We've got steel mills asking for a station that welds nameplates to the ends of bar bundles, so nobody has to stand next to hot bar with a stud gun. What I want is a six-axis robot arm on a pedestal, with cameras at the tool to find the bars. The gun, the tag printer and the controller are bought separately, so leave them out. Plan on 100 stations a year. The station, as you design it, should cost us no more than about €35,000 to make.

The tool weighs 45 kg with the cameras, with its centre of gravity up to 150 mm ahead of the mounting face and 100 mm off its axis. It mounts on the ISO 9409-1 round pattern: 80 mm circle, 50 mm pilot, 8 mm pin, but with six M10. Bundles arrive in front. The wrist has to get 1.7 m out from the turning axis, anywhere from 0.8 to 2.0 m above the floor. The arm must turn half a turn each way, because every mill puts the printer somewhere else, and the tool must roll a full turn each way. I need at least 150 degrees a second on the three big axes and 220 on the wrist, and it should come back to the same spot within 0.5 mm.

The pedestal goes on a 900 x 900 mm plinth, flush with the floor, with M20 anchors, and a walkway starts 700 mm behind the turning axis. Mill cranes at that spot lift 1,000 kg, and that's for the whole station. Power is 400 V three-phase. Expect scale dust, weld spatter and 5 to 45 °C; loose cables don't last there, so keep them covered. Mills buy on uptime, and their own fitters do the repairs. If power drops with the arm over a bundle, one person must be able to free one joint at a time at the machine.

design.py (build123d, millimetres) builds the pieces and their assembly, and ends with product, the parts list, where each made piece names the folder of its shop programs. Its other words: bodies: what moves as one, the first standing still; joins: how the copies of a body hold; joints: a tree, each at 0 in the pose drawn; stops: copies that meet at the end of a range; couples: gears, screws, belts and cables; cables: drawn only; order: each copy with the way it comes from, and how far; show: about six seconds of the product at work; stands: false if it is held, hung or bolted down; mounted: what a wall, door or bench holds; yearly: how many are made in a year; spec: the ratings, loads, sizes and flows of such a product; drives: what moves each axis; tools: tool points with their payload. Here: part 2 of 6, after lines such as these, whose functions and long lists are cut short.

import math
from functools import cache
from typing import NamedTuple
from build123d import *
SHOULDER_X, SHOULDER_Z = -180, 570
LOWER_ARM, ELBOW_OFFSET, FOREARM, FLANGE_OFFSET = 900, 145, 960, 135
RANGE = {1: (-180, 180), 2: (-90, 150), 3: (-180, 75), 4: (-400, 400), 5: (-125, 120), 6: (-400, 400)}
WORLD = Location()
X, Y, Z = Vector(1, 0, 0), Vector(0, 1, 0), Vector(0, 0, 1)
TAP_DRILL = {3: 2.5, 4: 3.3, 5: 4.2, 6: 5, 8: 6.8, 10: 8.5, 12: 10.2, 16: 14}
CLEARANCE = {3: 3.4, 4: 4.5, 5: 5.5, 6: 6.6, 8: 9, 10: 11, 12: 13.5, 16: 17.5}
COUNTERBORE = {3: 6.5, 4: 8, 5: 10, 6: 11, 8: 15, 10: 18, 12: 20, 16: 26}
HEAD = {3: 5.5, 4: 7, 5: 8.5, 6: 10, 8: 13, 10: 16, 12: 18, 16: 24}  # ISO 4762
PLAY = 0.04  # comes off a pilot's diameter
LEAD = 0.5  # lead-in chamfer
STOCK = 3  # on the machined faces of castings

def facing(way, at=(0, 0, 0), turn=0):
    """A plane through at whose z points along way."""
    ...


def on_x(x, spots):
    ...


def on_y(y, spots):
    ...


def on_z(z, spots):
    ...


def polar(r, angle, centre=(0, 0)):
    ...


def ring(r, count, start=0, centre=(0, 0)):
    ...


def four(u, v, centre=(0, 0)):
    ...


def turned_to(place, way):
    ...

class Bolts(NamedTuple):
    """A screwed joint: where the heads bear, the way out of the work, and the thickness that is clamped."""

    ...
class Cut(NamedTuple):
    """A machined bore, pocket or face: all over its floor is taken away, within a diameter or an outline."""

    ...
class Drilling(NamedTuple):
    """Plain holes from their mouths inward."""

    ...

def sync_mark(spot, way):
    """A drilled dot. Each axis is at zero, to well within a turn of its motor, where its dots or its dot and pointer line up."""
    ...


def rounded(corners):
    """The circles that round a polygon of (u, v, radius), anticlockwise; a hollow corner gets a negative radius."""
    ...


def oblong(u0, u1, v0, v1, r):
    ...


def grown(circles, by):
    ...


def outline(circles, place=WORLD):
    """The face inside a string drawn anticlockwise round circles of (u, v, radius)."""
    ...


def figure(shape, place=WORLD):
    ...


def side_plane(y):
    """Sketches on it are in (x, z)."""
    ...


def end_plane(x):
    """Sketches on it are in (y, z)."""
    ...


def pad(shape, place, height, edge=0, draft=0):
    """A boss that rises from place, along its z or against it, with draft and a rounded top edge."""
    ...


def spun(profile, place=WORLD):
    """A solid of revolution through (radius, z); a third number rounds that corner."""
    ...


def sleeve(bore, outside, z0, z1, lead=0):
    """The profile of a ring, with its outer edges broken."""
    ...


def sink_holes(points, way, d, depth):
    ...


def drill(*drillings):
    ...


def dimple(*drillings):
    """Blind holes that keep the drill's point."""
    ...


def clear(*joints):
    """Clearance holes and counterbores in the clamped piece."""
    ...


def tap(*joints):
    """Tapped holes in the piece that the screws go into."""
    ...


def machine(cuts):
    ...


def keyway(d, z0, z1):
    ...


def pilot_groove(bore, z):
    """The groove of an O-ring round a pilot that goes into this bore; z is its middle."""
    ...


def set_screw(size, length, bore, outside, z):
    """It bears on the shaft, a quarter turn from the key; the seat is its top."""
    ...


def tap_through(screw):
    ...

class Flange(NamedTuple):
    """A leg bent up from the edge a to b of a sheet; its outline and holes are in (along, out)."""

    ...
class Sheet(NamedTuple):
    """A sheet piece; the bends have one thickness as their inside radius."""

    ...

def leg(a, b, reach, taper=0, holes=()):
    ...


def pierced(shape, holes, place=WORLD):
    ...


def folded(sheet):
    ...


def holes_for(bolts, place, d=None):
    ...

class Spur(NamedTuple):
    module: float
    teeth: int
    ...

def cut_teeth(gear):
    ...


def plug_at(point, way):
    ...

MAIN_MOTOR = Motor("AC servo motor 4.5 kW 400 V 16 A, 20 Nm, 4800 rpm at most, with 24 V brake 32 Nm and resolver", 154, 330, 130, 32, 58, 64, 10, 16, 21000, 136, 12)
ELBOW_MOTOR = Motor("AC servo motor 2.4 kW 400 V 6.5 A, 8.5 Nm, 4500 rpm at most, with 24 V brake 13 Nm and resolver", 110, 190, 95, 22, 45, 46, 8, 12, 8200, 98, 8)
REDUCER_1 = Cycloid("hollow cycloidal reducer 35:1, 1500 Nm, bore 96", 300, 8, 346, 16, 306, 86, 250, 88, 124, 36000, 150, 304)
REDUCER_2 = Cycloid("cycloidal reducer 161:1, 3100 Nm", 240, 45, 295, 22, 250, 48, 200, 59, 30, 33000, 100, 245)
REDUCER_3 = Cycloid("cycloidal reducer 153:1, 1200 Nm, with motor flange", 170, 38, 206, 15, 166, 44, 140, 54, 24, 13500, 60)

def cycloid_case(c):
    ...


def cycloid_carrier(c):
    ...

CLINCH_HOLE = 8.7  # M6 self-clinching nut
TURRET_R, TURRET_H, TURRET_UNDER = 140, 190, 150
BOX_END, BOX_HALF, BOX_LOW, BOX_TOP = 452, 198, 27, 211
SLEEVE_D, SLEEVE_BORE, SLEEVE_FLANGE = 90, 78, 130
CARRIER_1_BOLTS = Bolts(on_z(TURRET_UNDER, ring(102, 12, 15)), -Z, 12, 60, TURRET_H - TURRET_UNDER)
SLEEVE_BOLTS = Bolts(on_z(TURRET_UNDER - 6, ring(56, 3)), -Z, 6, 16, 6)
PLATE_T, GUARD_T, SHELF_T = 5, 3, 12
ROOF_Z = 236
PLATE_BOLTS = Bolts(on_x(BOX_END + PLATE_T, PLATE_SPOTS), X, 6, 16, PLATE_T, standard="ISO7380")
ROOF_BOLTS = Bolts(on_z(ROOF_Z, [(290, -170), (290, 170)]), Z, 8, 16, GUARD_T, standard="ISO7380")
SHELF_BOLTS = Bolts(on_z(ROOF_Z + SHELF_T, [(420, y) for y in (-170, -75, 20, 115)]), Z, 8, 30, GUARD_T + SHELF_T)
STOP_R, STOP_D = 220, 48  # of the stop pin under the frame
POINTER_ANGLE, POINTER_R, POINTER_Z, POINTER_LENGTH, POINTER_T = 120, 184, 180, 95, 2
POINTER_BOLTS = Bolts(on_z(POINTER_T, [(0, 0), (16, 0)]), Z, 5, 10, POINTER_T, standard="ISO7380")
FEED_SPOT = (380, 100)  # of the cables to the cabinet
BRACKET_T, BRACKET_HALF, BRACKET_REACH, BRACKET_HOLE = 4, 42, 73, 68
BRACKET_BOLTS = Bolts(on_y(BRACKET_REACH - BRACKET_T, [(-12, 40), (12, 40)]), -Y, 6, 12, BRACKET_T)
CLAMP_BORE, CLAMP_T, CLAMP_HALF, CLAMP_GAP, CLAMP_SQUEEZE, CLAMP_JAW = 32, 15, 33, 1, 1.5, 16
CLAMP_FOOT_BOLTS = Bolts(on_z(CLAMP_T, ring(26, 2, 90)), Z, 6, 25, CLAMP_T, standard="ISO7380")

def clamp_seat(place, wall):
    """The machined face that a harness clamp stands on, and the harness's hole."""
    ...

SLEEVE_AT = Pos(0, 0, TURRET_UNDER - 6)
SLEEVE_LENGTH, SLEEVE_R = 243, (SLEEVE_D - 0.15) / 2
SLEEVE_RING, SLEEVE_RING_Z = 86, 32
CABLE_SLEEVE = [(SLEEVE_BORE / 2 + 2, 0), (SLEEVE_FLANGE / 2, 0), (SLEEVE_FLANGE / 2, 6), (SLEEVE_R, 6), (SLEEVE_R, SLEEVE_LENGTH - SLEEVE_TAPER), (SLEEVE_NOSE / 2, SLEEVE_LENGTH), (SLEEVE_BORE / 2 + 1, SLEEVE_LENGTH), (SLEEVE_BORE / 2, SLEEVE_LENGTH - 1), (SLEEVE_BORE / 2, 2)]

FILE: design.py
def make_cable_sleeve():
    with BuildPart() as part:
        add(spun(CABLE_SLEEVE))
        pilot_groove(SLEEVE_D, SLEEVE_RING_Z)
        clear(SLEEVE_BOLTS.within(SLEEVE_AT))
    return part.part


# ---------------------------------------------------------------- connector plate, guard and cabinet
PLATE_AT = end_plane(BOX_END)
PLATE_FACE = BOX_END + PLATE_T
SOCKET_SPOTS, SOCKET_HALF, SOCKET_SCREWS = ((-92, 86), (45, 86)), (60, 30), (42, 37)  # power and signals
CUSTOMER_SPOT, RELEASE_SPOT = (96, 163), (-100, 175)
FRAME_T, CUSTOMER_T, LID_T = 4, 10, 3
SOCKET_BOLTS = Bolts(on_x(PLATE_FACE + FRAME_T + 3, [p for spot in SOCKET_SPOTS for p in four(*SOCKET_SCREWS, spot)]), X, 4, 12, FRAME_T + 3)
CUSTOMER_BOLTS = Bolts(on_x(PLATE_FACE + CUSTOMER_T, [(CUSTOMER_SPOT[0] + u, CUSTOMER_SPOT[1] + v) for u in (-58, 0, 58) for v in (-21, 21)]), X, 4, 16, CUSTOMER_T)
LID_BOLTS = Bolts(on_x(PLATE_FACE + LID_T, [(RELEASE_SPOT[0] + u, RELEASE_SPOT[1]) for u in (-72, 72)]), X, 4, 8, LID_T, standard="ISO7380")
STANDOFF_HOLE, STANDOFF_LENGTH = 4.2, 18  # self-clinching M3
BRAKE_BOARD, SIGNAL_BOARD, BOARD_T = (84, 48), (110, 56), 1.6
BRAKE_BOARD_HOLES, SIGNAL_BOARD_HOLES = four(37, 19.5), four(50, 23) + [(0, 8)]
RELEASE_WINDOW = (RELEASE_SPOT[0] + 41, RELEASE_SPOT[1], oblong(-10, 10, -20, 20, 2))
# In the lid's window a selector picks one brake, and a button opens it while it is held. Both are sealed in the plate
SELECTOR_SPOT, BUTTON_SPOT = ((RELEASE_WINDOW[0], RELEASE_WINDOW[1] + v) for v in (10, -10))
SELECTOR_THREAD, BUTTON_THREAD, SELECTOR_SHAFT = 6, 12, 3
BATTERY, BATTERY_SPOT = (38, 70, 37), (135, 86)
BATTERY_AT = facing(-X, (BOX_END, *BATTERY_SPOT))
BATTERY_BOLTS = Bolts(on_z(4, [(-25, 0), (25, 0)]), Z, 4, 8, 4).within(BATTERY_AT.inverse())
BRAKE_PLUG, BRAKE_FEED_PLUG, RELEASE_PLUG = (-18, 16), (24, 16), (34, -4)  # on the brake board
HEADER_PITCH, HEADER_ROW, SIGNAL_PLUG, BATTERY_PLUG = 15, 21, (-37.5, -20), (39, -20)  # on the signal board
BRAKE_BOARD_AT = facing(-X, (PLATE_FACE - STANDOFF_LENGTH, RELEASE_SPOT[0] - 22, RELEASE_SPOT[1] - 2))
SIGNAL_BOARD_AT = facing(-X, (PLATE_FACE - STANDOFF_LENGTH, CUSTOMER_SPOT[0], CUSTOMER_SPOT[1] + 1))
BOARD_SPOTS = [(p.Y, p.Z) for at, holes in ((BRAKE_BOARD_AT, BRAKE_BOARD_HOLES), (SIGNAL_BOARD_AT, SIGNAL_BOARD_HOLES)) for p in ((at * Pos(*h)).position for h in holes)]
BOARD_BOLTS = Bolts(on_x(PLATE_FACE - STANDOFF_LENGTH - BOARD_T, BOARD_SPOTS), -X, 3, 8, BOARD_T)
SOCKET_WINDOW = oblong(-44, 44, -19, 19, 4)
CONNECTOR_PLATE = Sheet(PLATE_T, oblong(-BOX_HALF - 2, BOX_HALF + 2, BOX_LOW, BOX_TOP, 10), (*holes_for(PLATE_BOLTS, PLATE_AT), *((*spot, SOCKET_WINDOW) for spot in SOCKET_SPOTS), (*SELECTOR_SPOT, SELECTOR_THREAD + 0.3), (*BUTTON_SPOT, BUTTON_THREAD + 0.3)))
PLATE_TAPS = [b.within(PLATE_AT) for b in (SOCKET_BOLTS, CUSTOMER_BOLTS, LID_BOLTS, BATTERY_BOLTS.from_behind(PLATE_T))]
STANDOFF_HOLES = Drilling(on_z(PLATE_T, BOARD_SPOTS), Z, STANDOFF_HOLE, PLATE_T)
FACE_AT = end_plane(PLATE_FACE)
SOCKET_FRAME = Sheet(FRAME_T, rounded([(-168, 43, 14), (160, 43, 14), (180, 95, 40), (172, 129, 14), (-168, 129, 14)]), (*holes_for(SOCKET_BOLTS, FACE_AT), *((*spot, SOCKET_WINDOW) for spot in SOCKET_SPOTS)))
CUSTOMER_PLATE = Sheet(CUSTOMER_T, rounded([(CUSTOMER_SPOT[0] + u, CUSTOMER_SPOT[1] + v, 18) for u, v in ((72, 30), (-72, 30), (-84, 0), (-72, -30), (72, -30), (84, 0))]))
CUSTOMER_MARKS = Drilling(on_z(CUSTOMER_T, [(CUSTOMER_SPOT[0] + u, CUSTOMER_SPOT[1]) for u in (-48, -29, -10, 10, 29, 48)]), Z, 8, 3)  # pilots for the user's own fittings
RELEASE_LID = Sheet(LID_T, rounded([(RELEASE_SPOT[0] + u, RELEASE_SPOT[1] + v, r) for u, v, r in ((68, 27, 5), (-68, 27, 5), (-68, 12, 4), (-86, 0, 8), (-68, -12, 4), (-68, -27, 5), (68, -27, 5), (68, -12, 4), (86, 0, 8), (68, 12, 4))]), (*holes_for(LID_BOLTS, FACE_AT), RELEASE_WINDOW))
GUARD_HALF, GUARD_FRONT, GUARD_SIDE_END, GUARD_END = 218, 256, 364, 446
EAVE, EAVE_ANGLE, FEED_GROMMET = 33, 36, 25
GUARD_AT = facing(-Z, (0, 0, ROOF_Z))


def guard_side(flip):
    long, deep = GUARD_SIDE_END - GUARD_FRONT, ROOF_Z - 2 * GUARD_T
    corners = [(0, 0, 0), (long, 0, 0), (long, deep - 5, 3), (-10, deep - 5, 3), (-10, deep - 42, 3), (-48, deep - 42, 3), (-84, deep - 106, 3), (-84, deep - 124, 3), (-56, deep - 127, 3), (0, 8, 0)]
    return rounded([(long - u, v, r) for u, v, r in corners[::-1]] if flip else corners)


GUARD_FLAT = GUARD_HALF - 2 * GUARD_T
GUARD = Sheet(GUARD_T, rounded([(GUARD_FRONT, -GUARD_FLAT, 0), (GUARD_SIDE_END, -GUARD_FLAT, 0), (GUARD_SIDE_END, 4 - GUARD_FLAT, 0), (GUARD_END, 4 - GUARD_FLAT, 0), (GUARD_END, GUARD_FLAT - 4, 0), (GUARD_SIDE_END, GUARD_FLAT - 4, 0), (GUARD_SIDE_END, GUARD_FLAT, 0), (GUARD_FRONT, GUARD_FLAT, 0)]),
              (*holes_for(ROOF_BOLTS, GUARD_AT), *holes_for(SHELF_BOLTS, GUARD_AT), (FEED_SPOT[0], -FEED_SPOT[1], FEED_GROMMET)),
              (Flange((GUARD_FRONT, -GUARD_FLAT), (GUARD_SIDE_END, -GUARD_FLAT), guard_side(False)), Flange((GUARD_SIDE_END, GUARD_FLAT), (GUARD_FRONT, GUARD_FLAT), guard_side(True)), leg((GUARD_END, 4 - GUARD_FLAT), (GUARD_END, GUARD_FLAT - 4), EAVE)._replace(angle=EAVE_ANGLE)))
CABINET_X, CABINET_Y, CABINET_Z, CABINET_T = (448, 580), (-266, 170), (ROOF_Z + SHELF_T, 524), 1.5  # motor 2 swings past it by 10
CABINET_MID = (sum(CABINET_Y) / 2, sum(CABINET_Z) / 2)
DOOR_FACE, DOOR_GAP, GASKET_T = CABINET_X[1] + 14, 2, 3
CABINET_AT = end_plane(CABINET_X[0]) * Pos(*CABINET_MID)
DOOR_AT = facing(-X, (DOOR_FACE, *CABINET_MID))
CABINET_BOLTS = Bolts(on_z(CABINET_Z[0] + CABINET_T, four(16, 125, (CABINET_X[0] + 35, CABINET_MID[0]))), Z, 6, 12, CABINET_T)
SHELF_AT = Pos(0, 0, ROOF_Z)
SHELF = Sheet(SHELF_T, oblong(404, 513, -190, 132, 8))
RAIL_SPOTS, RAIL_Z = (-150, 150), 10  # 35 mm top-hat rail
RAIL_BOLTS = Bolts(on_z(CABINET_T + 1, [(u, RAIL_Z) for u in RAIL_SPOTS]), Z, 6, 8, 1 + CABINET_T).within(CABINET_AT.inverse())
GLAND_SPOTS = [(FEED_SPOT[1] - CABINET_MID[0] + u, -80) for u in (-60, -30, 0)]  # mains, uplink and the cameras' line
EARTH_AT = {"Connector plate": facing(-X, (BOX_END, -160, 100)), "Cabinet": CABINET_AT * Pos(150, 90, CABINET_T), "Door": DOOR_AT * Pos(170, -90, CABINET_T)}  # studs
STUD_COLLAR, LUG_T, LUG_REACH = 0.8, 1, 18
EARTH_WASHER = (6.4, 11, 0.7)  # drawn flat and without its teeth
LOCK_SPOT, LOCK_D, LOCK_THREAD, LOCK_DEPTH, LOCK_SQUARE = (CABINET_Y[0] + 45, CABINET_MID[1]), 36, 22, 18, 8
LOCK_AT = facing(-X, (DOOR_FACE, *LOCK_SPOT))
CAM_BOLT = Bolts(on_x(DOOR_FACE - LOCK_DEPTH - 3, [LOCK_SPOT]), -X, 6, 10, 0.1, standard="ISO7380")
HINGE_AXIS, HINGE_HEIGHTS, HINGE_D = (CABINET_X[1] + 1, CABINET_Y[1] + 6), (CABINET_Z[0] + 50, CABINET_Z[1] - 50), 10


def tray(depth, holes, floor_holes=()):
    """The cabinet and its door: four legs round a rectangle."""
    # The corner seams are welded shut; they are drawn as they leave the brake
    u, v, reach = (CABINET_Y[1] - CABINET_Y[0]) / 2 - 2 * CABINET_T, (CABINET_Z[1] - CABINET_Z[0]) / 2 - 2 * CABINET_T, depth - 2 * CABINET_T
    relief = 0.5
    legs = (leg((u, relief - v), (u, v - relief), reach), leg((-u, v - relief), (-u, relief - v), reach), leg((u - relief, v), (relief - u, v), reach), leg((relief - u, -v), (u - relief, -v), reach, 0, [(a + u - relief, b - 2 * CABINET_T, d) for a, b, d in floor_holes]))
    return Sheet(CABINET_T, oblong(-u, u, -v, v, 0), holes, legs)


CABINET = tray(CABINET_X[1] - CABINET_X[0], (*holes_for(RAIL_BOLTS, CABINET_AT, CLINCH_HOLE), *((*spot, 12.5) for spot in GLAND_SPOTS)), [(p.X, p.Z, CLEARANCE[6]) for p in CABINET_BOLTS.within(CABINET_AT).seats])
DOOR = tray(DOOR_FACE - CABINET_X[1] - DOOR_GAP, ((LOCK_SPOT[0] - CABINET_MID[0], 0, LOCK_THREAD + 0.3),))
CATCH = Sheet(3, oblong(0, 20, -12, 12, 0))  # the lock's cam turns behind it
CATCH_AT = end_plane(DOOR_FACE - LOCK_DEPTH) * Pos(CABINET_Y[0] + CABINET_T, LOCK_SPOT[1])


def make_connector_plate():
    with BuildPart() as plate:
        add(folded(CONNECTOR_PLATE))
        tap(*PLATE_TAPS)
        drill(STANDOFF_HOLES)
    return plate.part


def make_socket_frame():
    return folded(SOCKET_FRAME)


def make_customer_plate():
    with BuildPart() as plate:
        add(folded(CUSTOMER_PLATE))
        clear(CUSTOMER_BOLTS.within(FACE_AT))
        dimple(CUSTOMER_MARKS)
    return plate.part


def make_release_lid():
    return folded(RELEASE_LID)


def make_guard():
    return folded(GUARD)


def make_shelf():
    with BuildPart() as shelf:
        add(folded(SHELF))
        clear(SHELF_BOLTS.within(SHELF_AT))
        tap(CABINET_BOLTS.within(SHELF_AT))
    return shelf.part


def make_cabinet():
    return folded(CABINET)


def make_door():
    return folded(DOOR)


def make_catch():
    return folded(CATCH)


def bare_board(size, holes):
    with BuildPart() as board:
        with BuildSketch():
            Rectangle(*size)
            with Locations(*holes):
                Circle(1.6, mode=Mode.SUBTRACT)
        extrude(amount=BOARD_T)
    return board.part


def make_brake_board():
    return bare_board(BRAKE_BOARD, BRAKE_BOARD_HOLES)


def make_signal_board():
    return bare_board(SIGNAL_BOARD, SIGNAL_BOARD_HOLES)


@cache
def make_socket():
    """A bulkhead housing with its insert, under its protective cap."""
    u, v = SOCKET_HALF
    with BuildPart() as socket:
        extrude(outline(oblong(-u - 4, u + 4, -v - 1, v + 1, 10)), 3)
        extrude([outline(oblong(x - 9, x + 9, -SOCKET_SCREWS[1] - 5, SOCKET_SCREWS[1] + 5, 4)) for x in (-SOCKET_SCREWS[0], SOCKET_SCREWS[0])], 3)
        add(pad(oblong(-u, u, -v, v, 8), Pos(0, 0, 3), 17, 4))
        extrude(outline(grown(SOCKET_WINDOW, -1)), -24)
        for x, y in four(SOCKET_SCREWS[0] - 12, v - 1):  # the studs that the hood's levers latch on
            add(pad(8, facing(Y * y, (x, y, 11)), 12, 1))
        sink_holes(on_z(3, four(*SOCKET_SCREWS)), Z, CLEARANCE[4], 3)
    return socket.part


def make_release_button():
    """z = 0 is the plate's outer face; the plunger lies flush in its bezel."""
    r = BUTTON_THREAD / 2
    with BuildPart() as button:
        add(spun([(0, -20), (5, -20), (5, -11), (r, -11), (r, 0), (8.7, 0), (8.7, 1.5), (7.5, 2.5), (5.5, 2.5), (5.5, 1), (5, 1), (5, 2), (0, 2)]))
    return button.part


def make_selector():
    """z = 0 is the plate's outer face."""
    r, shaft = SELECTOR_THREAD / 2, SELECTOR_SHAFT / 2
    with BuildPart() as selector:
        add(spun([(0, -22), (6.5, -22), (6.5, -PLATE_T), (r, -PLATE_T), (r, 3), (shaft, 3), (shaft, 10), (0, 10)]))
    return selector.part


def make_selector_knob():
    with BuildPart() as knob:
        add(spun([((SELECTOR_SHAFT - PLAY) / 2, 3.5), (7, 3.5), (6, 12), (0, 12), (0, 10), ((SELECTOR_SHAFT - PLAY) / 2, 10)]))
        add(pad(oblong(-0.5, 0.5, 1, 7, 0), Pos(0, 0, 12), -0.6), mode=Mode.SUBTRACT)
    return knob.part


def make_battery():
    wide, high, deep = BATTERY
    screws = BATTERY_BOLTS.within(BATTERY_AT)
    with BuildPart() as pack:
        add(pad(oblong(-wide / 2, wide / 2, -high / 2, high / 2, 4), WORLD, deep, 3))
        add(pad([(p.X, p.Y, 6) for p in screws.seats], WORLD, screws.grip))
        clear(screws)
    return pack.part


def make_rail():
    with BuildPart() as rail:
        with BuildSketch(Plane.YZ):
            Polygon((-13.5, 0), (13.5, 0), (13.5, 6.5), (17.5, 6.5), (17.5, 7.5), (12.5, 7.5), (12.5, 1), (-12.5, 1), (-12.5, 7.5), (-17.5, 7.5), (-17.5, 6.5), (-13.5, 6.5), align=None)
        extrude(amount=RAIL_SPOTS[1] + 15, both=True)
        sink_holes(on_z(1, [(u, 0) for u in RAIL_SPOTS]), Z, CLEARANCE[6], 1)
    return rail.part


def rail_unit(width, height, depth):
    """A case whose two hooks snap behind the rail's edges."""
    with BuildPart() as unit:
        extrude(outline(oblong(-width / 2, width / 2, -height / 2, height / 2, 2), Pos(0, 0, 4)), depth)
        with BuildSketch(Plane.YZ):
            Polygon((-17, 4), (17, 4), (17, 6.5), (17.55, 6.5), (17.55, 7.5), (-17.55, 7.5), (-17.55, 6.5), (-17, 6.5), align=None)
        extrude(amount=width, both=True, mode=Mode.SUBTRACT)
    return unit.part


def make_hinge_pin():
    """The lower half of a weld-on hinge, on the cabinet."""
    with BuildPart() as half:
        add(spun([(0, -22), (HINGE_D / 2, -22), (HINGE_D / 2, 0), (2.97, 0), (2.97, 17), (2.5, 18), (0, 18)]))
        extrude(outline(oblong(-16, -2, CABINET_Y[1] - HINGE_AXIS[1], -2, 0), Pos(0, 0, -22)), 21)
    return half.part


def make_hinge_eye():
    with BuildPart() as half:
        add(spun([(3, 0), (HINGE_D / 2, 0), (HINGE_D / 2, 22), (0, 22), (0, 19), (3, 19)]))
        extrude(outline(oblong(2.5, 9, CABINET_Y[1] - HINGE_AXIS[1], -2.5, 0), Pos(0, 0, 1)), 21)
    return half.part


def make_lock_body():
    """A quarter-turn lock; z = 0 is the door's outer face, and +z points in."""
    with BuildPart() as lock:
        add(spun([(9, -2), (LOCK_D / 2 - 1, -2), (LOCK_D / 2, 0), (LOCK_THREAD / 2, 0), (LOCK_THREAD / 2, LOCK_DEPTH - 0.1), (7, LOCK_DEPTH - 0.1), (7, 2), (9, 2)]))
    return lock.part


def make_lock_spindle():
    """A coin turns it by its slot, and its square turns the cam."""
    half = LOCK_SQUARE / 2 - 0.02
    with BuildPart() as spindle:
        add(spun([(0, -2), (8.9, -2), (8.9, 1.95), (6.97, 1.95), (6.97, LOCK_DEPTH), (0, LOCK_DEPTH)]))
        add(pad(oblong(-half, half, -half, half, 1), Pos(0, 0, LOCK_DEPTH), 2.9))
        add(pad(oblong(-1.1, 1.1, -7, 7, 0), Pos(0, 0, -2), 3), mode=Mode.SUBTRACT)
        tap(CAM_BOLT.within(LOCK_AT))
    return spindle.part


def make_lock_cam():
    """Its edge is a ramp of 25 degrees, which rides up the catch and draws the door onto the gasket."""
    half, blade = LOCK_SQUARE / 2, [(0, 0, 10.5), (-26, 0, 10)]
    with BuildPart() as cam:
        add(pad(blade, Pos(0, 0, LOCK_DEPTH + 2), 1))
        add(pad(blade, Pos(0, 0, LOCK_DEPTH + 2), -2, 0, 90 - 25))
        add(pad(oblong(-half, half, -half, half, 1), Pos(0, 0, LOCK_DEPTH), 3), mode=Mode.SUBTRACT)
    return cam.part


def make_door_gasket():
    """It sits on the door's rim, and is drawn free: the cabinet's rim sinks a third into it."""
    u, v, rim = (CABINET_Y[1] - CABINET_Y[0]) / 2 - 0.2, (CABINET_Z[1] - CABINET_Z[0]) / 2 - 0.2, DOOR_FACE - CABINET_X[1] - DOOR_GAP
    edge = oblong(-u, u, -v, v, 0)
    inside = oblong(1.3 - u, u - 1.3, 1.3 - v, v - 1.3, 0)
    window = oblong(4 - u, u - 4, 4 - v, v - 4, 0)
    with BuildPart() as gasket:
        extrude(pierced(edge, ((0, 0, window),), Pos(0, 0, rim)), GASKET_T, dir=Z)
        extrude(pierced(inside, ((0, 0, window),), Pos(0, 0, rim)), 6, dir=-Z)
    return gasket.part


def make_earth_stud():
    with BuildPart() as stud:
        add(spun([(0, 0), (3.75, 0), (3.75, STUD_COLLAR), (3, STUD_COLLAR), (3, 9.5), (2.5, 10), (0, 10)]))
    return stud.part


def make_earth_lug():
    with BuildPart() as lug:
        extrude(pierced([(0, 0, 6), (LUG_REACH - 8, 0, 2.5)], ((0, 0, 6.4),)), LUG_T, dir=Z)
        add(pad(oblong(LUG_REACH - 9, LUG_REACH, -2.5, 2.5, 0), WORLD, 5, 1))
    return lug.part


def make_nut(thread, across, height):
    with BuildPart() as nut:
        with BuildSketch():
            RegularPolygon(across / 2, 6, major_radius=False)
            Circle(thread / 2, mode=Mode.SUBTRACT)
        extrude(amount=height)
    return nut.part


def make_gland():
    with BuildPart() as gland:
        add(spun([(3.2, -8), (6, -8), (6, 0), (8.3, 0), (8.3, 3.5), (6, 3.5), (6, 5.5), (8.35, 5.5), (8.35, 16), (6, 22), (3.2, 22)]))
    return gland.part

# ---------------------------------------------------------------- axis 1 and the turning frame
SKIRT_R, SKIRT_LOW, SKIRT_HIGH, FRAME_DECK = 180, 250, 357, 384
SEAT_1 = TURRET_H + REDUCER_1.face
REDUCER_1_AT = facing(-Z, (0, 0, SEAT_1))
GEAR_1_Z, GEAR_ROOM_TOP = 338, 368
# They mesh at 15.4 m/s, half under oil. They are hobbed last, from tempered steel, so that no quench distorts the flanks.
GEAR_1, PINION_1 = Spur(3, 96, 0, 24), Spur(3, 38, 0, 26)
GEAR_1_PILOT, GEAR_1_WEB, INPUT_1_BORE, INPUT_1_JOURNAL = 104, 12, 96, 134
MOTOR_1_X, MOTOR_1_Z = GEAR_1.module * (GEAR_1.teeth + PINION_1.teeth) / 2, 432
MOTOR_1_AT = facing(-Z, (MOTOR_1_X, 0, MOTOR_1_Z))
GEAR_1_AT, PINION_1_AT = Pos(0, 0, GEAR_1_Z), facing(Z, (MOTOR_1_X, 0, GEAR_1_Z - 1), 180 / PINION_1.teeth)
ROTOR_1_AT = MOTOR_1_AT * Rot(0, 0, -180 / PINION_1.teeth)
DECK_SEAL = (2 * SLEEVE_R, 110, 12)
CASE_1_BOLTS = Bolts(on_z(SEAT_1 - REDUCER_1.flange, ring(163.5, 12, 25)), -Z, 10, 40, REDUCER_1.flange)
GEAR_1_BOLTS = Bolts(on_z(GEAR_1_Z + GEAR_1_WEB, ring(66, 6)), Z, 8, 25, GEAR_1_WEB)
MOTOR_1_BOLTS = MAIN_MOTOR.bolts(MOTOR_1_AT, 35)
INPUT_2_BOLT, INPUT_3_BOLT = MAIN_MOTOR.draw_bolt(130, 107), ELBOW_MOTOR.draw_bolt(65, 48)
PINION_1_SCREW = set_screw(8, 12, MAIN_MOTOR.shaft, 60, 62)
STOP_X, STOP_TOP, STOP_LENGTH, STOP_SPIGOT = -STOP_R, 305, 90, 64  # the pin stands in a deep socket, which takes its bending moment
STOP_BOSS_D = 70  # the socket's mouth stands out under the frame as a collar
STOP_BOLT = Bolts(on_z(STOP_TOP - STOP_LENGTH + 24, [(STOP_X, 0)]), -Z, 12, 150, STOP_LENGTH - 24 + STOP_SPIGOT, 24)
STOP_AT = facing(-Z, (STOP_X, 0, STOP_TOP))
SHOULDER = (SHOULDER_X, SHOULDER_Z)
BARREL_R, RECESS_R, RECESS_Y, FRAME_FAR, FRAME_WALL = 158, 149, 20, 92, 8
SEAT_2_Y, MOTOR_2_Y, WEB_Y, BODY_Y, HATCH_Y = 95, -27, -18, -62, -110
REDUCER_2_AT = facing(Y, (SHOULDER_X, SEAT_2_Y, SHOULDER_Z))
MOTOR_2_AT = facing(Y, (SHOULDER_X, MOTOR_2_Y, SHOULDER_Z))
CASE_2_BOLTS = Bolts(on_y(SEAT_2_Y + REDUCER_2.flange, ring(136, 12, 15, SHOULDER)), Y, 12, 45, REDUCER_2.flange)
MOTOR_2_BOLTS = MAIN_MOTOR.bolts(MOTOR_2_AT, 35)
HATCH_T, NECK_SPOT, NECK_D, NECK_LENGTH = 15, (28, 511), 106, 44
HATCH_SHAPE = rounded([(-62, 406, 6), (102, 406, 10), (102, 538, 30), (52, 588, 16), (14, 588, 12), (-28, 520, 60), (-40, 474, 10), (-72, 462, 20), (-72, 424, 16)])
CAP_SPOT, CAP_D, CAP_T, CAP_SPIGOT, CAP_TIGHT = (-48, 443), 56, 14, (30, 5), 0.07  # the cap covers the hatch's third screw
HATCH_BOLTS = Bolts(on_y(HATCH_Y - 6, [(30, 574), (86, 421), CAP_SPOT]), -Y, 8, 20, 6, HATCH_T - 6)
NECK_BOLTS = Bolts(on_y(HATCH_Y - HATCH_T - NECK_LENGTH, ring(42, 6, 30, NECK_SPOT)), -Y, 6, 55, NECK_LENGTH, standard="ISO7380")
HATCH_AT, NECK_AT = side_plane(HATCH_Y), side_plane(HATCH_Y - HATCH_T) * Pos(*NECK_SPOT)
GEAR_BOSSES = [(-58, 720), (-8, 610)]  # for the user's equipment
FRAME_EARS = [(172, -104), (172, 104), (104, 164), (-92, 170)]  # for the machining fixture
EAR_Z = 346
HARNESS_EXIT = (-66, 421)
FRAME_CLAMP_AT, EXIT_WALL = facing(Y, (HARNESS_EXIT[0], SEAT_2_Y, HARNESS_EXIT[1]), -90), 12
FRAME_CLAMP_BOLTS = CLAMP_FOOT_BOLTS.within(FRAME_CLAMP_AT.inverse())
MOTOR_1_EXIT, MOTOR_2_EXIT, MOTOR_EXIT_D = Vector(78, 48, 582), Vector(-300, 4, 516), 28
FRAME_BRACKET_AT = Pos(0, 0, FRAME_DECK + 8)
FRAME_BRACKET_TAPS = BRACKET_BOLTS.within(FRAME_BRACKET_AT.inverse()).from_behind(FRAME_FAR - 1 - BRACKET_REACH)
SKIRT_PLUG, SHOULDER_PLUG = plug_at((10, -200, 343), -Y), plug_at((-92, -6, 612), -Y)
# The lugs meet the dampers two degrees past the range. Each is a ribbed shelf, which carries its 42 kN straight into the deck or the skirt
LUG_FACE_Y, LUG_SHELF, LUG_RIB = 145, 18, 15
REAR_LUG_END, REAR_LUG_RIB_X = 238, 30  # the lower arm's belly passes behind shelf and rib while the damper gives
REAR_LUG_AT, FRONT_LUG_AT = (side_plane(FRAME_FAR - 6) * Pos(*SHOULDER) * Rot(0, 0, angle) for angle in (RANGE[2][0] - 2, RANGE[2][1] + 2))
POINTER_2_ANGLE = 282
LEVEL_1, RELIEF_1 = (plug_at((MOTOR_1_X, 82, z), Y) for z in (GEAR_1_Z + 17, MOTOR_1_Z - 28))  # axis 1 is filled through the upper one, up to the lower one
DRAIN_2 = plug_at((SHOULDER_X, RECESS_Y - 4, SHOULDER_Z - 114), -Y)
POINTER_2_AT = side_plane(142) * Pos(*SHOULDER) * Rot(0, 0, POINTER_2_ANGLE) * Pos(REDUCER_2.nose / 2 + 2 + POINTER_LENGTH, 0) * Rot(0, 180, 0)
FRAME_MARK = sync_mark((*polar(SKIRT_R + 0.4, POINTER_ANGLE), POINTER_Z + POINTER_LENGTH + 3), Vector(*polar(1, POINTER_ANGLE)))
FRAME_EAR_HOLES = Drilling(on_z(EAR_Z, FRAME_EARS), Z, 8.5, 14)
FRAME_BOSS_HOLES = [Drilling(on_y(BODY_Y - 2, [spot]), -Y, TAP_DRILL[10], depth) for spot, depth in zip(GEAR_BOSSES, (80, 20))]  # the one over the cable way is blind
FRAME_PLUGS = Bolts(on_y(FRAME_FAR - 1, [(x, z) for x in (16, 42, 68) for z in (504, 530)]), Y, 10, 8, 0, standard="ISO4026")  # they close the holes of the machining fixture
FRAME_CLAMP_HOLES = Drilling(FRAME_PLUGS.seats, Y, TAP_DRILL[10], 12)
TOP_PAD = Vector(-135, 17, 754)
NEAR_PLUGS, FAR_PLUGS = (SKIRT_PLUG, SHOULDER_PLUG, DRAIN_2), (LEVEL_1, RELIEF_1)
NEAR_OIL_WAYS = [Drilling(plug.seats, -Y, TAP_DRILL[12], depth) for plug, depth in zip(NEAR_PLUGS, (56, 60, 26))]
FRAME_UNDERSIDE = {
    "seat of reducer 1": Cut(facing(-Z, (0, 0, SEAT_1)), REDUCER_1.rim + 1, SEAT_1 - SKIRT_LOW),
    "pilot of reducer 1": Cut(facing(-Z, (0, 0, SEAT_1 + 15)), REDUCER_1.spigot, 15, fit=15),
    "seat of the deck seal": Cut(facing(-Z, (0, 0, GEAR_ROOM_TOP + DECK_SEAL[2])), DECK_SEAL[1], DECK_SEAL[2], fit=DECK_SEAL[2]),
    "face for the stop pin": Cut(STOP_AT, STOP_BOSS_D + 4, STOCK),
    "socket of the stop pin": Cut(STOP_AT * Pos(0, 0, -STOP_SPIGOT), STOP_D, STOP_SPIGOT, fit=STOP_SPIGOT),
}
FRAME_TOP = {
    "seat of motor 1": Cut(facing(Z, (MOTOR_1_X + 4, 0, MOTOR_1_Z)), oblong(-84, 86, -90, 90, 11), STOCK),
    "top pad": Cut(Pos(TOP_PAD), oblong(-40, 40, -36, 36, 11), STOCK),
    "pilot of motor 1": Cut(facing(Z, (MOTOR_1_X, 0, MOTOR_1_Z - 12)), MAIN_MOTOR.pilot, 12, fit=12),
}
FRAME_FAR_SIDE = {
    "seat of reducer 2": Cut(REDUCER_2_AT, 2 * BARREL_R + 2, STOCK),
    "pilot of reducer 2": Cut(REDUCER_2_AT * Pos(0, 0, -14), REDUCER_2.spigot, 14, fit=14),
    "seat of the pointer": Cut(POINTER_2_AT, oblong(-20, 36, -16, 16, 11), STOCK),
    **clamp_seat(FRAME_CLAMP_AT, EXIT_WALL),
    **{f"seat of oil plug {k + 1}": Cut(facing(Y, plug.seats[0]), 30, STOCK) for k, plug in enumerate(FAR_PLUGS)},
}
FRAME_NEAR_SIDE = {
    "seat of motor 2": Cut(side_plane(MOTOR_2_Y) * Pos(*SHOULDER), oblong(-84, 84, -84, 84, 11), STOCK),
    "pilot of motor 2": Cut(side_plane(MOTOR_2_Y + 6) * Pos(*SHOULDER), MAIN_MOTOR.pilot, 6, fit=6),
    "seat of the hatch": Cut(HATCH_AT, oblong(-80, 106, 400, 596, 11), STOCK),
    "seat of the skirt's plug": Cut(facing(-Y, SKIRT_PLUG.seats[0]), 40, STOCK),
    "seat of the shoulder's plug": Cut(facing(-Y, SHOULDER_PLUG.seats[0]), 20, STOCK),
    "seat of the shoulder's drain": Cut(facing(-Y, DRAIN_2.seats[0]), 26, STOCK),
}


def slab(shape, near, far, edge=0):
    """A side view, drawn out from y = near to y = far, with both rims rounded."""
    with BuildPart() as part:
        extrude(figure(shape, side_plane(near)), far - near, dir=Y)
        if edge:
            faces = part.faces().sort_by(Axis.Y)
            fillet(faces[0].edges() + faces[-1].edges(), edge)
    return part.part


def about_shoulder(y):
    return facing(Y, (SHOULDER_X, y, SHOULDER_Z))


def barrel():
    """Round axis 2; its lip is cut back toward the front, and the bevelled wall under it runs flush with the lip."""
    with BuildPart() as part:
        add(pad(2 * BARREL_R, about_shoulder(SEAT_2_Y + STOCK), BODY_Y - 6 - SEAT_2_Y - STOCK))
        add(pad(grown(rounded([(-335, 530, 40), (-335, 362, 40), (-208, 304, 40), (-120, 304, 40), (-120, 530, 40)]), -2), side_plane(WEB_Y + FRAME_WALL), 42, 0, 30))
        extrude(outline(rounded([(-345, WEB_Y - 2, 0), (-345, -100, 0), (-15, -100, 0), (-15, BODY_Y - 6, 0)]), Pos(0, 0, 290)), 450, dir=Z, mode=Mode.SUBTRACT)
    return part.part


def shoulder_lugs():
    wall, reach = side_plane(FRAME_FAR - 6), FRAME_FAR - 6 - LUG_FACE_Y
    front, rear = DAMPER_TIPS
    with BuildPart() as lugs:
        add(pad(oblong(rear, rear + LUG_SHELF, 192, REAR_LUG_END, 3), REAR_LUG_AT, reach, 2))
        add(pad(oblong(front - LUG_SHELF, front, 186, 243, 3), FRONT_LUG_AT, reach, 2))
        add(pad(oblong(REAR_LUG_RIB_X, REAR_LUG_RIB_X + LUG_RIB, FRAME_DECK - 14, 470, 0), wall, reach + 2))
        for x, z in ((-196, 308), (-177, 344)):
            add(pad(oblong(x, -100, z, z + LUG_RIB, 0), wall, reach + 2))
        add(pad(oblong(-10, 26, -10, 10, 6), POINTER_2_AT * Pos(0, 0, STOCK), FRAME_FAR - 6 - POINTER_2_AT.position.Y - STOCK))
    return lugs.part


@cache
def frame_skin():
    half = MAIN_MOTOR.side / 2
    with BuildPart() as frame:
        add(spun([(0, SKIRT_LOW), (SKIRT_R + 1, SKIRT_LOW, 3), (SKIRT_R - 1, SKIRT_HIGH, 14), (152, FRAME_DECK, 14), (0, FRAME_DECK)]))
        add(slab(rounded([(-335, 590, 16), (-335, 362, 30), (-208, 304, 16), (-120, 304, 16), (-120, 590, 16)]), WEB_Y, FRAME_FAR, 12))
        add(slab(rounded([(-150, 352, 16), (117, 352, 16), (117, 530, 40), (-62, 676, 16), (-150, 600, 16)]), BODY_Y, FRAME_FAR - 1, 12))
        add(barrel())
        add(spun([(0, 0), (RECESS_R - 7, 0, 6), (RECESS_R + 1, 92), (0, 92)], side_plane(RECESS_Y) * Pos(*SHOULDER)), mode=Mode.SUBTRACT)
        add(pad(oblong(-half, half, -half, half, 8), side_plane(RECESS_Y + 2) * Pos(*SHOULDER), RECESS_Y + 2 - MOTOR_2_Y + STOCK))
        add(pad(28, facing(-Y, (SHOULDER_PLUG.seats[0].X, RECESS_Y + 2, SHOULDER_PLUG.seats[0].Z)), RECESS_Y + 2 - SHOULDER_PLUG.seats[0].Y + STOCK))
        add(pad(50, side_plane(RECESS_Y + 2) * Pos(-186, 686), 10, 3))
        add(pad(grown(HATCH_SHAPE, -3), side_plane(BODY_Y + 14), BODY_Y + 14 - HATCH_Y + STOCK))
        add(pad(oblong(MOTOR_1_X - 88, MOTOR_1_X + half + 2, -half - 2, half + 2, 14), Pos(0, 0, MOTOR_1_Z + STOCK), 322 - MOTOR_1_Z - STOCK, 12))
        add(pad(82, Pos(196, -62, 408), -72, 14))
        for x, y in FRAME_EARS:
            add(pad([(x, y, 16), (0.7 * x, 0.7 * y, 30)], Pos(0, 0, EAR_Z), -12, 2))
        add(slab(rounded([(-110, 736, 6), (-110, 660, 6), (28, 580, 6), (20, 736, 34)]), -8, 14, 4) - slab(60, -20, 30).moved(Pos(-34, 0, 684)))
        for spot in GEAR_BOSSES:
            add(pad(30, side_plane(0) * Pos(*spot), 2 - BODY_Y, 2))
        add(pad(oblong(-37, 37, -33, 33, 8), Pos(TOP_PAD - Z * 38), 38 + STOCK, 5))
        add(slab(rounded([(-190, 722, 0), (-178, 722, 0), (-181, 752, 2), (-187, 752, 2)]), -34, 10))
        add(pad(36, side_plane(-160) * Pos(SKIRT_PLUG.seats[0].X, SKIRT_PLUG.seats[0].Z), -160 - SKIRT_PLUG.seats[0].Y + STOCK))
        add(pad(oblong(-50, 50, 284, 350, 6), side_plane(168), -18, 1.5))  # for the rating plate
        add(spun([(0, -STOCK), (STOP_BOSS_D / 2, -STOCK), (STOP_BOSS_D / 2 - 2, STOP_SPIGOT, 12), (-WEB_Y - 2, STOP_SPIGOT + 16), (0, STOP_SPIGOT + 16)], Pos(STOP_X, 0, STOP_TOP)))
        add(pad(STOP_D - 2 * STOCK, STOP_AT * Pos(0, 0, STOCK), -STOP_SPIGOT), mode=Mode.SUBTRACT)
        add(pad(oblong(HATCH_Y + 1, BODY_Y + 4, 409, 556, 2), end_plane(70), 34))
        for plug in (*FAR_PLUGS, DRAIN_2):
            add(pad(24, facing(plug.way, plug.seats[0] + plug.way * STOCK), -10))
        for exit_at in (MOTOR_1_EXIT, MOTOR_2_EXIT):
            add(pad(MOTOR_EXIT_D + 15, Pos(exit_at - Z * 60), 60 + FRAME_WALL, 3))
        add(pad(2 * CLAMP_HALF, FRAME_CLAMP_AT * Pos(0, 0, STOCK), -EXIT_WALL))
        add(shoulder_lugs())
        for a in (265, 356):
            extrude(outline([(0, SKIRT_LOW - 20, 15), (0, SKIRT_LOW + 12, 14)], Rot(0, 0, a) * end_plane(SKIRT_R - 14)), 30, mode=Mode.SUBTRACT)
    return frame.part


@cache
def frame_rooms():
    """The gear room, the reducers' rooms and the cable way."""
    rim, pilot = REDUCER_1.rim / 2 - 2, REDUCER_1.spigot / 2
    with BuildPart() as way:
        add(slab(rounded([(-327, 500, 12), (-327, 368, 22), (-256, 338, 12), (-180, 364, 12), (-160, FRAME_DECK + 2, 12), (100, FRAME_DECK + 2, 12), (100, 500, 12)]), WEB_Y + FRAME_WALL, FRAME_FAR - FRAME_WALL - 1, 6))
        add(slab(rounded([(-140, FRAME_DECK + 2, 10), (109, FRAME_DECK + 2, 10), (109, 526, 30), (-40, 646, 10), (-140, 560, 10)]), BODY_Y + FRAME_WALL, FRAME_FAR - FRAME_WALL - 2, 6))
        add(pad(2 * BARREL_R, about_shoulder(100), -200), mode=Mode.SUBTRACT)
        add(slab(rounded([(-16, 424, 14), (66, 424, 14), (84, 450, 14), (84, 530, 14), (52, 556, 14), (16, 556, 14), (-16, 500, 14)]), HATCH_Y - 30, BODY_Y + 20))
        add(pad(CLAMP_BORE - 2 * STOCK, side_plane(60) * Pos(*HARNESS_EXIT), -60))
        for exit_at in (MOTOR_1_EXIT, MOTOR_2_EXIT):
            add(pad(MOTOR_EXIT_D + 3, Pos(exit_at), -86))
            add(pad(MOTOR_EXIT_D, Pos(exit_at), FRAME_WALL + 6))
        add(pad(oblong(-30, 30, 12, 52, 6), FRAME_BRACKET_AT * side_plane(FRAME_FAR), FRAME_FAR - BRACKET_REACH, 2), mode=Mode.SUBTRACT)
        add(spun([(0, 0), (STOP_BOSS_D / 2, 0), (STOP_BOSS_D / 2, STOP_SPIGOT + 10, 8), (14, STOP_SPIGOT + 14), (14, STOP_SPIGOT + 35, 5), (0, STOP_SPIGOT + 35)], Pos(STOP_X, 0, STOP_TOP)), mode=Mode.SUBTRACT)
        add(pad(26, side_plane(BODY_Y) * Pos(*GEAR_BOSSES[1]), -28, 4), mode=Mode.SUBTRACT)
    with BuildPart() as room:
        add(spun([(0, SKIRT_LOW - 30), (rim, SKIRT_LOW - 30), (rim, SEAT_1 - STOCK), (pilot - STOCK, SEAT_1 - STOCK), (pilot - STOCK, SEAT_1 + 14), (pilot + 2, SEAT_1 + 14), (pilot + 2, GEAR_ROOM_TOP, 5), (48, GEAR_ROOM_TOP), (48, FRAME_DECK + 10), (0, FRAME_DECK + 10)]))
        add(spun([(0, GEAR_1_Z - 6), (66, GEAR_1_Z - 6, 4), (66, MOTOR_1_Z - 11), (62, MOTOR_1_Z - 11), (62, MOTOR_1_Z + 30), (0, MOTOR_1_Z + 30)], Pos(MOTOR_1_X, 0, 0)))
        add(way.part)
    spigot = REDUCER_2.spigot / 2
    shoulder = spun([(0, MOTOR_2_Y - 30), (60, MOTOR_2_Y - 30), (60, 34), (spigot + 2, 34, 8), (spigot + 2, SEAT_2_Y - 13), (spigot - STOCK, SEAT_2_Y - 13), (spigot - STOCK, SEAT_2_Y + 30), (0, SEAT_2_Y + 30)], about_shoulder(0))
    return room.part, shoulder


def make_frame():
    with BuildPart() as frame:
        add(frame_skin())
        for room in frame_rooms():
            add(room, mode=Mode.SUBTRACT)
        machine(FRAME_UNDERSIDE | FRAME_TOP | FRAME_FAR_SIDE | FRAME_NEAR_SIDE)
        tap(CASE_1_BOLTS, MOTOR_1_BOLTS, STOP_BOLT, CASE_2_BOLTS, MOTOR_2_BOLTS, HATCH_BOLTS, *NEAR_PLUGS, *FAR_PLUGS)
        tap(FRAME_BRACKET_TAPS, FRAME_CLAMP_BOLTS, FRAME_PLUGS, POINTER_BOLTS.within(POINTER_2_AT.inverse()))
        drill(FRAME_EAR_HOLES, FRAME_BOSS_HOLES[0], *NEAR_OIL_WAYS)
        dimple(FRAME_MARK, FRAME_BOSS_HOLES[1])
    return frame.part


def make_case_1():
    top = SEAT_1 - GEAR_1_Z
    with BuildPart() as case:
        add(cycloid_case(REDUCER_1))
        back, hub = -REDUCER_1.back, INPUT_1_JOURNAL / 2 + 0.03
        add(spun([(hub, top + 22.1), (80, top + 22.1), (84, back - 6), (REDUCER_1.race / 2 + 1, back - 4), (REDUCER_1.race / 2 + 1, back), (74, back), (74, back - 6), (hub, back - 6)]))
        clear(CASE_1_BOLTS.within(REDUCER_1_AT))
    return case.part


def make_carrier_1():
    with BuildPart() as carrier:
        add(cycloid_carrier(REDUCER_1))
        tap(CARRIER_1_BOLTS.within(REDUCER_1_AT))
    return carrier.part


def make_input_1():
    bore, r, top, pilot = INPUT_1_BORE / 2, REDUCER_1.centre / 2 - 0.03, SEAT_1 - GEAR_1_Z, (GEAR_1_PILOT - PLAY) / 2
    with BuildPart() as part:
        add(spun([(bore, top - 5), (pilot, top - 5), (pilot, top), (76, top), (76, top + 22), (INPUT_1_JOURNAL / 2, top + 22), (INPUT_1_JOURNAL / 2, -REDUCER_1.back - 5.9), (73, -REDUCER_1.back - 5.9), (73, 1.9 - REDUCER_1.back), (r, 1.9 - REDUCER_1.back), (r, REDUCER_1.face - 8), (bore, REDUCER_1.face - 8)]))
        tap(GEAR_1_BOLTS.within(REDUCER_1_AT))
    return part.part


GEAR_1_BLANK = [(GEAR_1_PILOT / 2 + LEAD, 0), (GEAR_1.tip / 2, 0), (GEAR_1.tip / 2, GEAR_1.z1), (131, GEAR_1.z1), (119, GEAR_1_WEB), (GEAR_1_PILOT / 2, GEAR_1_WEB), (GEAR_1_PILOT / 2, LEAD)]
PINION_1_LENGTH = 88
PINION_1_BLANK = [(MAIN_MOTOR.shaft / 2, 0), (PINION_1.tip / 2, 0), (PINION_1.tip / 2, PINION_1.z1), (30, PINION_1.z1), (30, PINION_1_LENGTH - 1), (29, PINION_1_LENGTH), (MAIN_MOTOR.shaft / 2 + LEAD, PINION_1_LENGTH), (MAIN_MOTOR.shaft / 2, PINION_1_LENGTH - LEAD)]
STOP_PIN = [(CLEARANCE[STOP_BOLT.size] / 2, -STOP_SPIGOT), *sleeve(0, STOP_D - PLAY, -STOP_SPIGOT, STOP_LENGTH, 2)[1:-1],
            (COUNTERBORE[STOP_BOLT.size] / 2, STOP_LENGTH), (COUNTERBORE[STOP_BOLT.size] / 2, STOP_LENGTH - STOP_BOLT.sink), (CLEARANCE[STOP_BOLT.size] / 2, STOP_LENGTH - STOP_BOLT.sink)]
NECK = [(33, 0), (NECK_D / 2, 0), (NECK_D / 2, NECK_LENGTH - 8), (NECK_D / 2 - 4, NECK_LENGTH), (31, NECK_LENGTH), (29, NECK_LENGTH - 5), (0, NECK_LENGTH - 5), (0, NECK_LENGTH - 10), (33, NECK_LENGTH - 10)]
HATCH = Sheet(HATCH_T, HATCH_SHAPE, ((*NECK_SPOT, 64),))
HATCH_CUTS = {"seat of the cap": Cut(Pos(*CAP_SPOT, HATCH_T - CAP_SPIGOT[1]), *CAP_SPIGOT, fit=CAP_SPIGOT[1])}
CAP_R, CAP_END = (CAP_SPIGOT[0] + CAP_TIGHT) / 2, LEAD - CAP_SPIGOT[1]
HATCH_CAP = [(0, 1), (12, 1), (12, CAP_END), (CAP_R - LEAD, CAP_END), (CAP_R, CAP_END + LEAD), (CAP_R, 0), (CAP_D / 2, 0), (CAP_D / 2, CAP_T - 2), (CAP_D / 2 - 2, CAP_T), (0, CAP_T)]


def make_gear_1():
    with BuildPart() as gear:
        add(spun(GEAR_1_BLANK))
        cut_teeth(GEAR_1)
        clear(GEAR_1_BOLTS.within(GEAR_1_AT))
    return gear.part


def make_pinion_1():
    with BuildPart() as pinion:
        add(spun(PINION_1_BLANK))
        cut_teeth(PINION_1)
        keyway(MAIN_MOTOR.shaft, 0, PINION_1_LENGTH)
        tap_through(PINION_1_SCREW)
    return pinion.part


def make_stop_pin():
    with BuildPart() as pin:
        add(spun(STOP_PIN))
    return pin.part


def make_hatch():
    with BuildPart() as hatch:
        add(folded(HATCH))
        machine(HATCH_CUTS)
        clear(HATCH_BOLTS.within(HATCH_AT))
        tap(NECK_BOLTS.within(HATCH_AT))
    return hatch.part


def make_hatch_cap():
    with BuildPart() as cap:
        add(spun(HATCH_CAP))
    return cap.part


def make_neck():
    with BuildPart() as neck:
        add(spun(NECK))
        clear(NECK_BOLTS.within(NECK_AT))
    return neck.part


# ---------------------------------------------------------------- lower arm, from axis 2 up to axis 3
ARM_INNER, HUB_Y, HUB_FLOOR, ARM_OUTER, ARM_WALL = 120, 150, 174, 240, 9
HUB_2_R, HUB_3_R, HUB_2_MOUTH, HUB_3_MOUTH = 122, 90, 98, 67
CARRIER_Y = SEAT_2_Y + REDUCER_2.face
ARM_SHAPE = [(0, 0, HUB_2_R), (-136, 740, 250), (0, LOWER_ARM, HUB_3_R), (-674, 700, -600)]
BELLY = (254, 710)  # the thick part between the hubs
DAMPER_T, DAMPER_SPREAD, DAMPER_RIBS = HUB_Y - ARM_INNER, 46, ((-7, 232), (14, 732))
DAMPER_SPOTS = [(x + side * DAMPER_SPREAD, z) for x, z in DAMPER_RIBS for side in (-1, 1)]
ARM_NUB = Vector(108, ARM_OUTER - 20, 520)  # on the rear wall
WINDOW, WINDOW_DEPTH = oblong(-21, 49, 527, 621, 20), 24  # a blind recess
CARRIER_2_AT, CARRIER_3_AT = facing(Y, (0, SEAT_2_Y, 0)), facing(Y, (0, CARRIER_Y - REDUCER_3.face, LOWER_ARM))
CARRIER_2_BOLTS = Bolts(on_y(HUB_FLOOR, ring(80, 12, 15)), Y, 12, 40, HUB_FLOOR - CARRIER_Y)
CARRIER_3_BOLTS = Bolts(on_y(HUB_FLOOR, ring(52, 8, 22.5, (0, LOWER_ARM))), Y, 12, 40, HUB_FLOOR - CARRIER_Y)
HUB_LID_T = 3
HUB_2_BOLTS = Bolts(on_y(ARM_OUTER + HUB_LID_T, ring(HUB_2_MOUTH + 8, 4, 45)), Y, 5, 12, HUB_LID_T, standard="ISO7380")
HUB_3_BOLTS = Bolts(on_y(ARM_OUTER + HUB_LID_T, ring(HUB_3_MOUTH + 7, 4, 45, (0, LOWER_ARM))), Y, 5, 12, HUB_LID_T, standard="ISO7380")
HUB_2_LID_AT, HUB_3_LID_AT = facing(Y, (0, ARM_OUTER, 0)), facing(Y, (0, ARM_OUTER, LOWER_ARM))
HUB_CLAMP_AT = [place * Pos(0, 0, HUB_LID_T) for place in (HUB_2_LID_AT, HUB_3_LID_AT)]
HUB_LID_HOLES = ((0, 0, CLAMP_BORE), *holes_for(CLAMP_FOOT_BOLTS, WORLD, CLINCH_HOLE))
HUB_2_LID = Sheet(HUB_LID_T, 2 * HUB_2_MOUTH + 30, (*HUB_LID_HOLES, *holes_for(HUB_2_BOLTS, HUB_2_LID_AT)))
HUB_3_LID = Sheet(HUB_LID_T, 2 * HUB_3_MOUTH + 28, (*HUB_LID_HOLES, *holes_for(HUB_3_BOLTS, HUB_3_LID_AT)))
# Two lined rings carry the harness inside the arm; each is screwed to the outer wall
HANGER_SPOTS, HANGER_Y, HANGER_BORE, ARM_SKIN_Y = [(4, 310), (14, 600)], 204, 25, ARM_OUTER - 2
HANGER_BOLTS = Bolts(on_y(ARM_SKIN_Y, HANGER_SPOTS), Y, 6, 16, ARM_WALL, standard="ISO7380")
HANGER_AT = [Pos(x, HANGER_Y, z) for x, z in HANGER_SPOTS]
HANGER_THREAD = HANGER_BOLTS._replace(seats=HANGER_BOLTS.seats[:1]).within(HANGER_AT[0])
DAMPER_SINK = 9  # from both sides, so that one damper fits left and right
DAMPER_SLEEVE = (8.4, 11, DAMPER_T - DAMPER_SINK - 1)  # the screw clamps it, and sinks 1 into the damper
DAMPER_BOLTS = Bolts(on_y(HUB_Y - DAMPER_SLEEVE[2], DAMPER_SPOTS), -Y, 8, 35, DAMPER_SLEEVE[2])
LEVEL_PLUGS = [plug_at((0, CARRIER_Y + 10, z), Y) for z in (0, LOWER_ARM)]  # of the oil in reducers 2 and 3
DAMPER_SHAPE = rounded([(-17, 20, 4), (-23, -42, 4), (26, -42, 6), (44, -6, 12), (36, 20, 6)])
DAMPER_TIPS = [x + side * max(u + r for u, _, r in DAMPER_SHAPE) for (x, _), side in zip(DAMPER_SPOTS, (-1, 1))]  # of the two at axis 2
DAMPER_HOLE = Drilling((Z * DAMPER_T,), Z, DAMPER_SLEEVE[1] - 0.5, DAMPER_T)
DAMPER_SINKS = [Drilling((Z * z,), way, HEAD[8] + 1, DAMPER_SINK) for z, way in ((DAMPER_T, Z), (0, -Z))]
DAMPER_AT = [facing(-Y if k in (1, 2) else Y, (x, HUB_Y - DAMPER_T * (k in (0, 3)), z), 180 * (k in (0, 2))) for k, (x, z) in enumerate(DAMPER_SPOTS)]
ARM_CLAMP_HOLES = Drilling(on_y(ARM_OUTER, DAMPER_SPOTS), Y, TAP_DRILL[8], ARM_OUTER - HUB_Y + 2)  # the dampers' holes run through, for the fixture
ARM_PLUGS = Bolts(on_y(ARM_SKIN_Y, DAMPER_SPOTS), Y, 8, 8, 0, standard="ISO4026")  # they close those holes
HUB_MARK_WAY = turned_to(POINTER_2_AT, -X)
ARM_MARKS = [sync_mark(HUB_MARK_WAY * HUB_2_R + Y * (HUB_Y + 7), HUB_MARK_WAY), sync_mark((0, ARM_INNER + 2, LOWER_ARM - 141), -Y)]  # of axes 2 and 3
ARM_INSIDE = {
    "face of hub 2": Cut(side_plane(HUB_Y), 2 * HUB_2_R + 4, STOCK),
    "pilot of carrier 2": Cut(side_plane(CARRIER_Y), REDUCER_2.carrier, CARRIER_Y - HUB_Y, fit=CARRIER_Y - HUB_Y),
    "face of hub 3": Cut(side_plane(HUB_Y) * Pos(0, LOWER_ARM), 2 * HUB_3_R + 4, STOCK),
    "pilot of carrier 3": Cut(side_plane(CARRIER_Y) * Pos(0, LOWER_ARM), REDUCER_3.carrier, CARRIER_Y - HUB_Y, fit=CARRIER_Y - HUB_Y),
}
ARM_OUTSIDE = {
    "seat of the lower lid": Cut(HUB_2_LID_AT, 2 * HUB_2_R, STOCK),
    "seat of the upper lid": Cut(HUB_3_LID_AT, 2 * HUB_3_R, STOCK),
    "seat of the lower bolts": Cut(facing(Y, (0, HUB_FLOOR, 0)), 2 * HUB_2_MOUTH - 8, STOCK),
    "seat of the upper bolts": Cut(facing(Y, (0, HUB_FLOOR, LOWER_ARM)), 2 * HUB_3_MOUTH - 6, STOCK),
    **{f"seat of plug {k + 1}": Cut(facing(Y, plug.seats[0]), 30, STOCK) for k, plug in enumerate(LEVEL_PLUGS)},
}
ARM_PARTING = HUB_Y + 3


def belly(inset):
    """It slopes at 45 degrees to the arm's edges."""
    low, high = BELLY[0] + inset, BELLY[1] - inset
    root = rounded([(-99 + inset, low, 10), (114 - inset, low, 10), (110 - inset, high, 10), (-71 + inset, high, 10)])
    crown = rounded([(-69 + inset / 2, low + 3, 8), (80 - inset / 2, low + 3, 8), (82 - inset / 2, high - 3, 8), (-45 + inset / 2, high - 3, 8)])
    with BuildPart() as part:
        loft([outline(root, side_plane(HUB_Y + 1 + 1.2 * inset)), outline(crown, side_plane(ARM_INNER + inset))])
        fillet(part.faces().sort_by(Axis.Y)[0].edges(), 2.5)
    return part.part


@cache
def arm_skin():
    with BuildPart() as arm:
        add(pad(ARM_SHAPE, side_plane(ARM_PARTING), ARM_PARTING - ARM_SKIN_Y, 9, 1.2))
        add(pad(ARM_SHAPE, side_plane(ARM_PARTING), ARM_PARTING - HUB_Y, 0, 10))
        add(belly(0))
        for z, r, mouth in ((0, HUB_2_R, HUB_2_MOUTH), (LOWER_ARM, HUB_3_R, HUB_3_MOUTH)):
            add(pad(2 * r - 8, side_plane(HUB_Y + 1) * Pos(0, z), 1 + STOCK, 0, 5))
            add(pad(2 * mouth + 28, side_plane(ARM_OUTER - 6) * Pos(0, z), -6 - STOCK, 0, 5))
        for (x, _), z0, z1 in zip(DAMPER_RIBS, (190, BELLY[1] - 8), (BELLY[0] + 8, 766)):
            add(pad(oblong(x - 21, x + 21, z0, z1, 6), side_plane(HUB_Y + 1), HUB_Y - ARM_INNER - 1, 2, 2))
        add(pad(rounded([(40, 270, 3), (40, 304, 3), (-30, 304, 3), (-50, 287, 3), (-30, 270, 3)]), side_plane(ARM_INNER + 1), 3, 0, 10))  # it carries the sign of the axis's direction
        add(pad(16, facing(X, ARM_NUB), 12, 2))
        add(pad(WINDOW, side_plane(ARM_INNER - 1), -WINDOW_DEPTH - 1, 4), mode=Mode.SUBTRACT)
    return arm.part


@cache
def arm_room():
    with BuildPart() as room:
        add(slab(grown(ARM_SHAPE, -ARM_WALL - 1), HUB_Y + ARM_WALL, ARM_SKIN_Y - ARM_WALL, 5))
        add(belly(ARM_WALL))
        for z, r, mouth in ((0, HUB_2_R, HUB_2_MOUTH), (LOWER_ARM, HUB_3_R, HUB_3_MOUTH)):
            add(pad(2 * r + 6, side_plane(HUB_Y) * Pos(0, z), HUB_Y - HUB_FLOOR - STOCK), mode=Mode.SUBTRACT)
            add(pad(2 * r + 6, side_plane(ARM_OUTER) * Pos(0, z), 20), mode=Mode.SUBTRACT)
            add(pad(2 * mouth, side_plane(HUB_FLOOR + 20) * Pos(0, z), HUB_FLOOR - ARM_OUTER - 10))
            add(pad(2 * mouth - 62, side_plane(HUB_FLOOR + 10) * Pos(0, z), HUB_FLOOR - CARRIER_Y - STOCK, 4))
        for spot in DAMPER_SPOTS:
            add(pad(24, side_plane(HUB_Y) * Pos(*spot), -18, 3), mode=Mode.SUBTRACT)
        add(pad(grown(WINDOW, ARM_WALL), side_plane(ARM_INNER), -WINDOW_DEPTH - ARM_WALL, 8), mode=Mode.SUBTRACT)
    return room.part


def make_lower_arm():
    with BuildPart() as arm:
        add(arm_skin())
        add(arm_room(), mode=Mode.SUBTRACT)
        machine(ARM_INSIDE | ARM_OUTSIDE)
        clear(CARRIER_2_BOLTS, CARRIER_3_BOLTS, HANGER_BOLTS)
        drill(ARM_CLAMP_HOLES)
        tap(HUB_2_BOLTS, HUB_3_BOLTS, DAMPER_BOLTS, ARM_PLUGS, *LEVEL_PLUGS)
        dimple(*ARM_MARKS)
    return arm.part


def make_hub_2_lid():
    return folded(HUB_2_LID)


def make_hub_3_lid():
    return folded(HUB_3_LID)


def make_damper():
    with BuildPart() as damper:
        extrude(outline(DAMPER_SHAPE), DAMPER_T, dir=Z)
        drill(DAMPER_HOLE, *DAMPER_SINKS)
    return damper.part

def make_hanger():
    with BuildPart() as hanger:
        add(pad(13, facing(Y, (0, HANGER_BORE / 2 + 1, 0)), ARM_SKIN_Y - ARM_WALL - HANGER_Y - HANGER_BORE / 2 - 1))
        add(spun(sleeve(HANGER_BORE, HANGER_BORE + 7, -8, 8, 1)))
        tap(HANGER_THREAD)
    return hanger.part
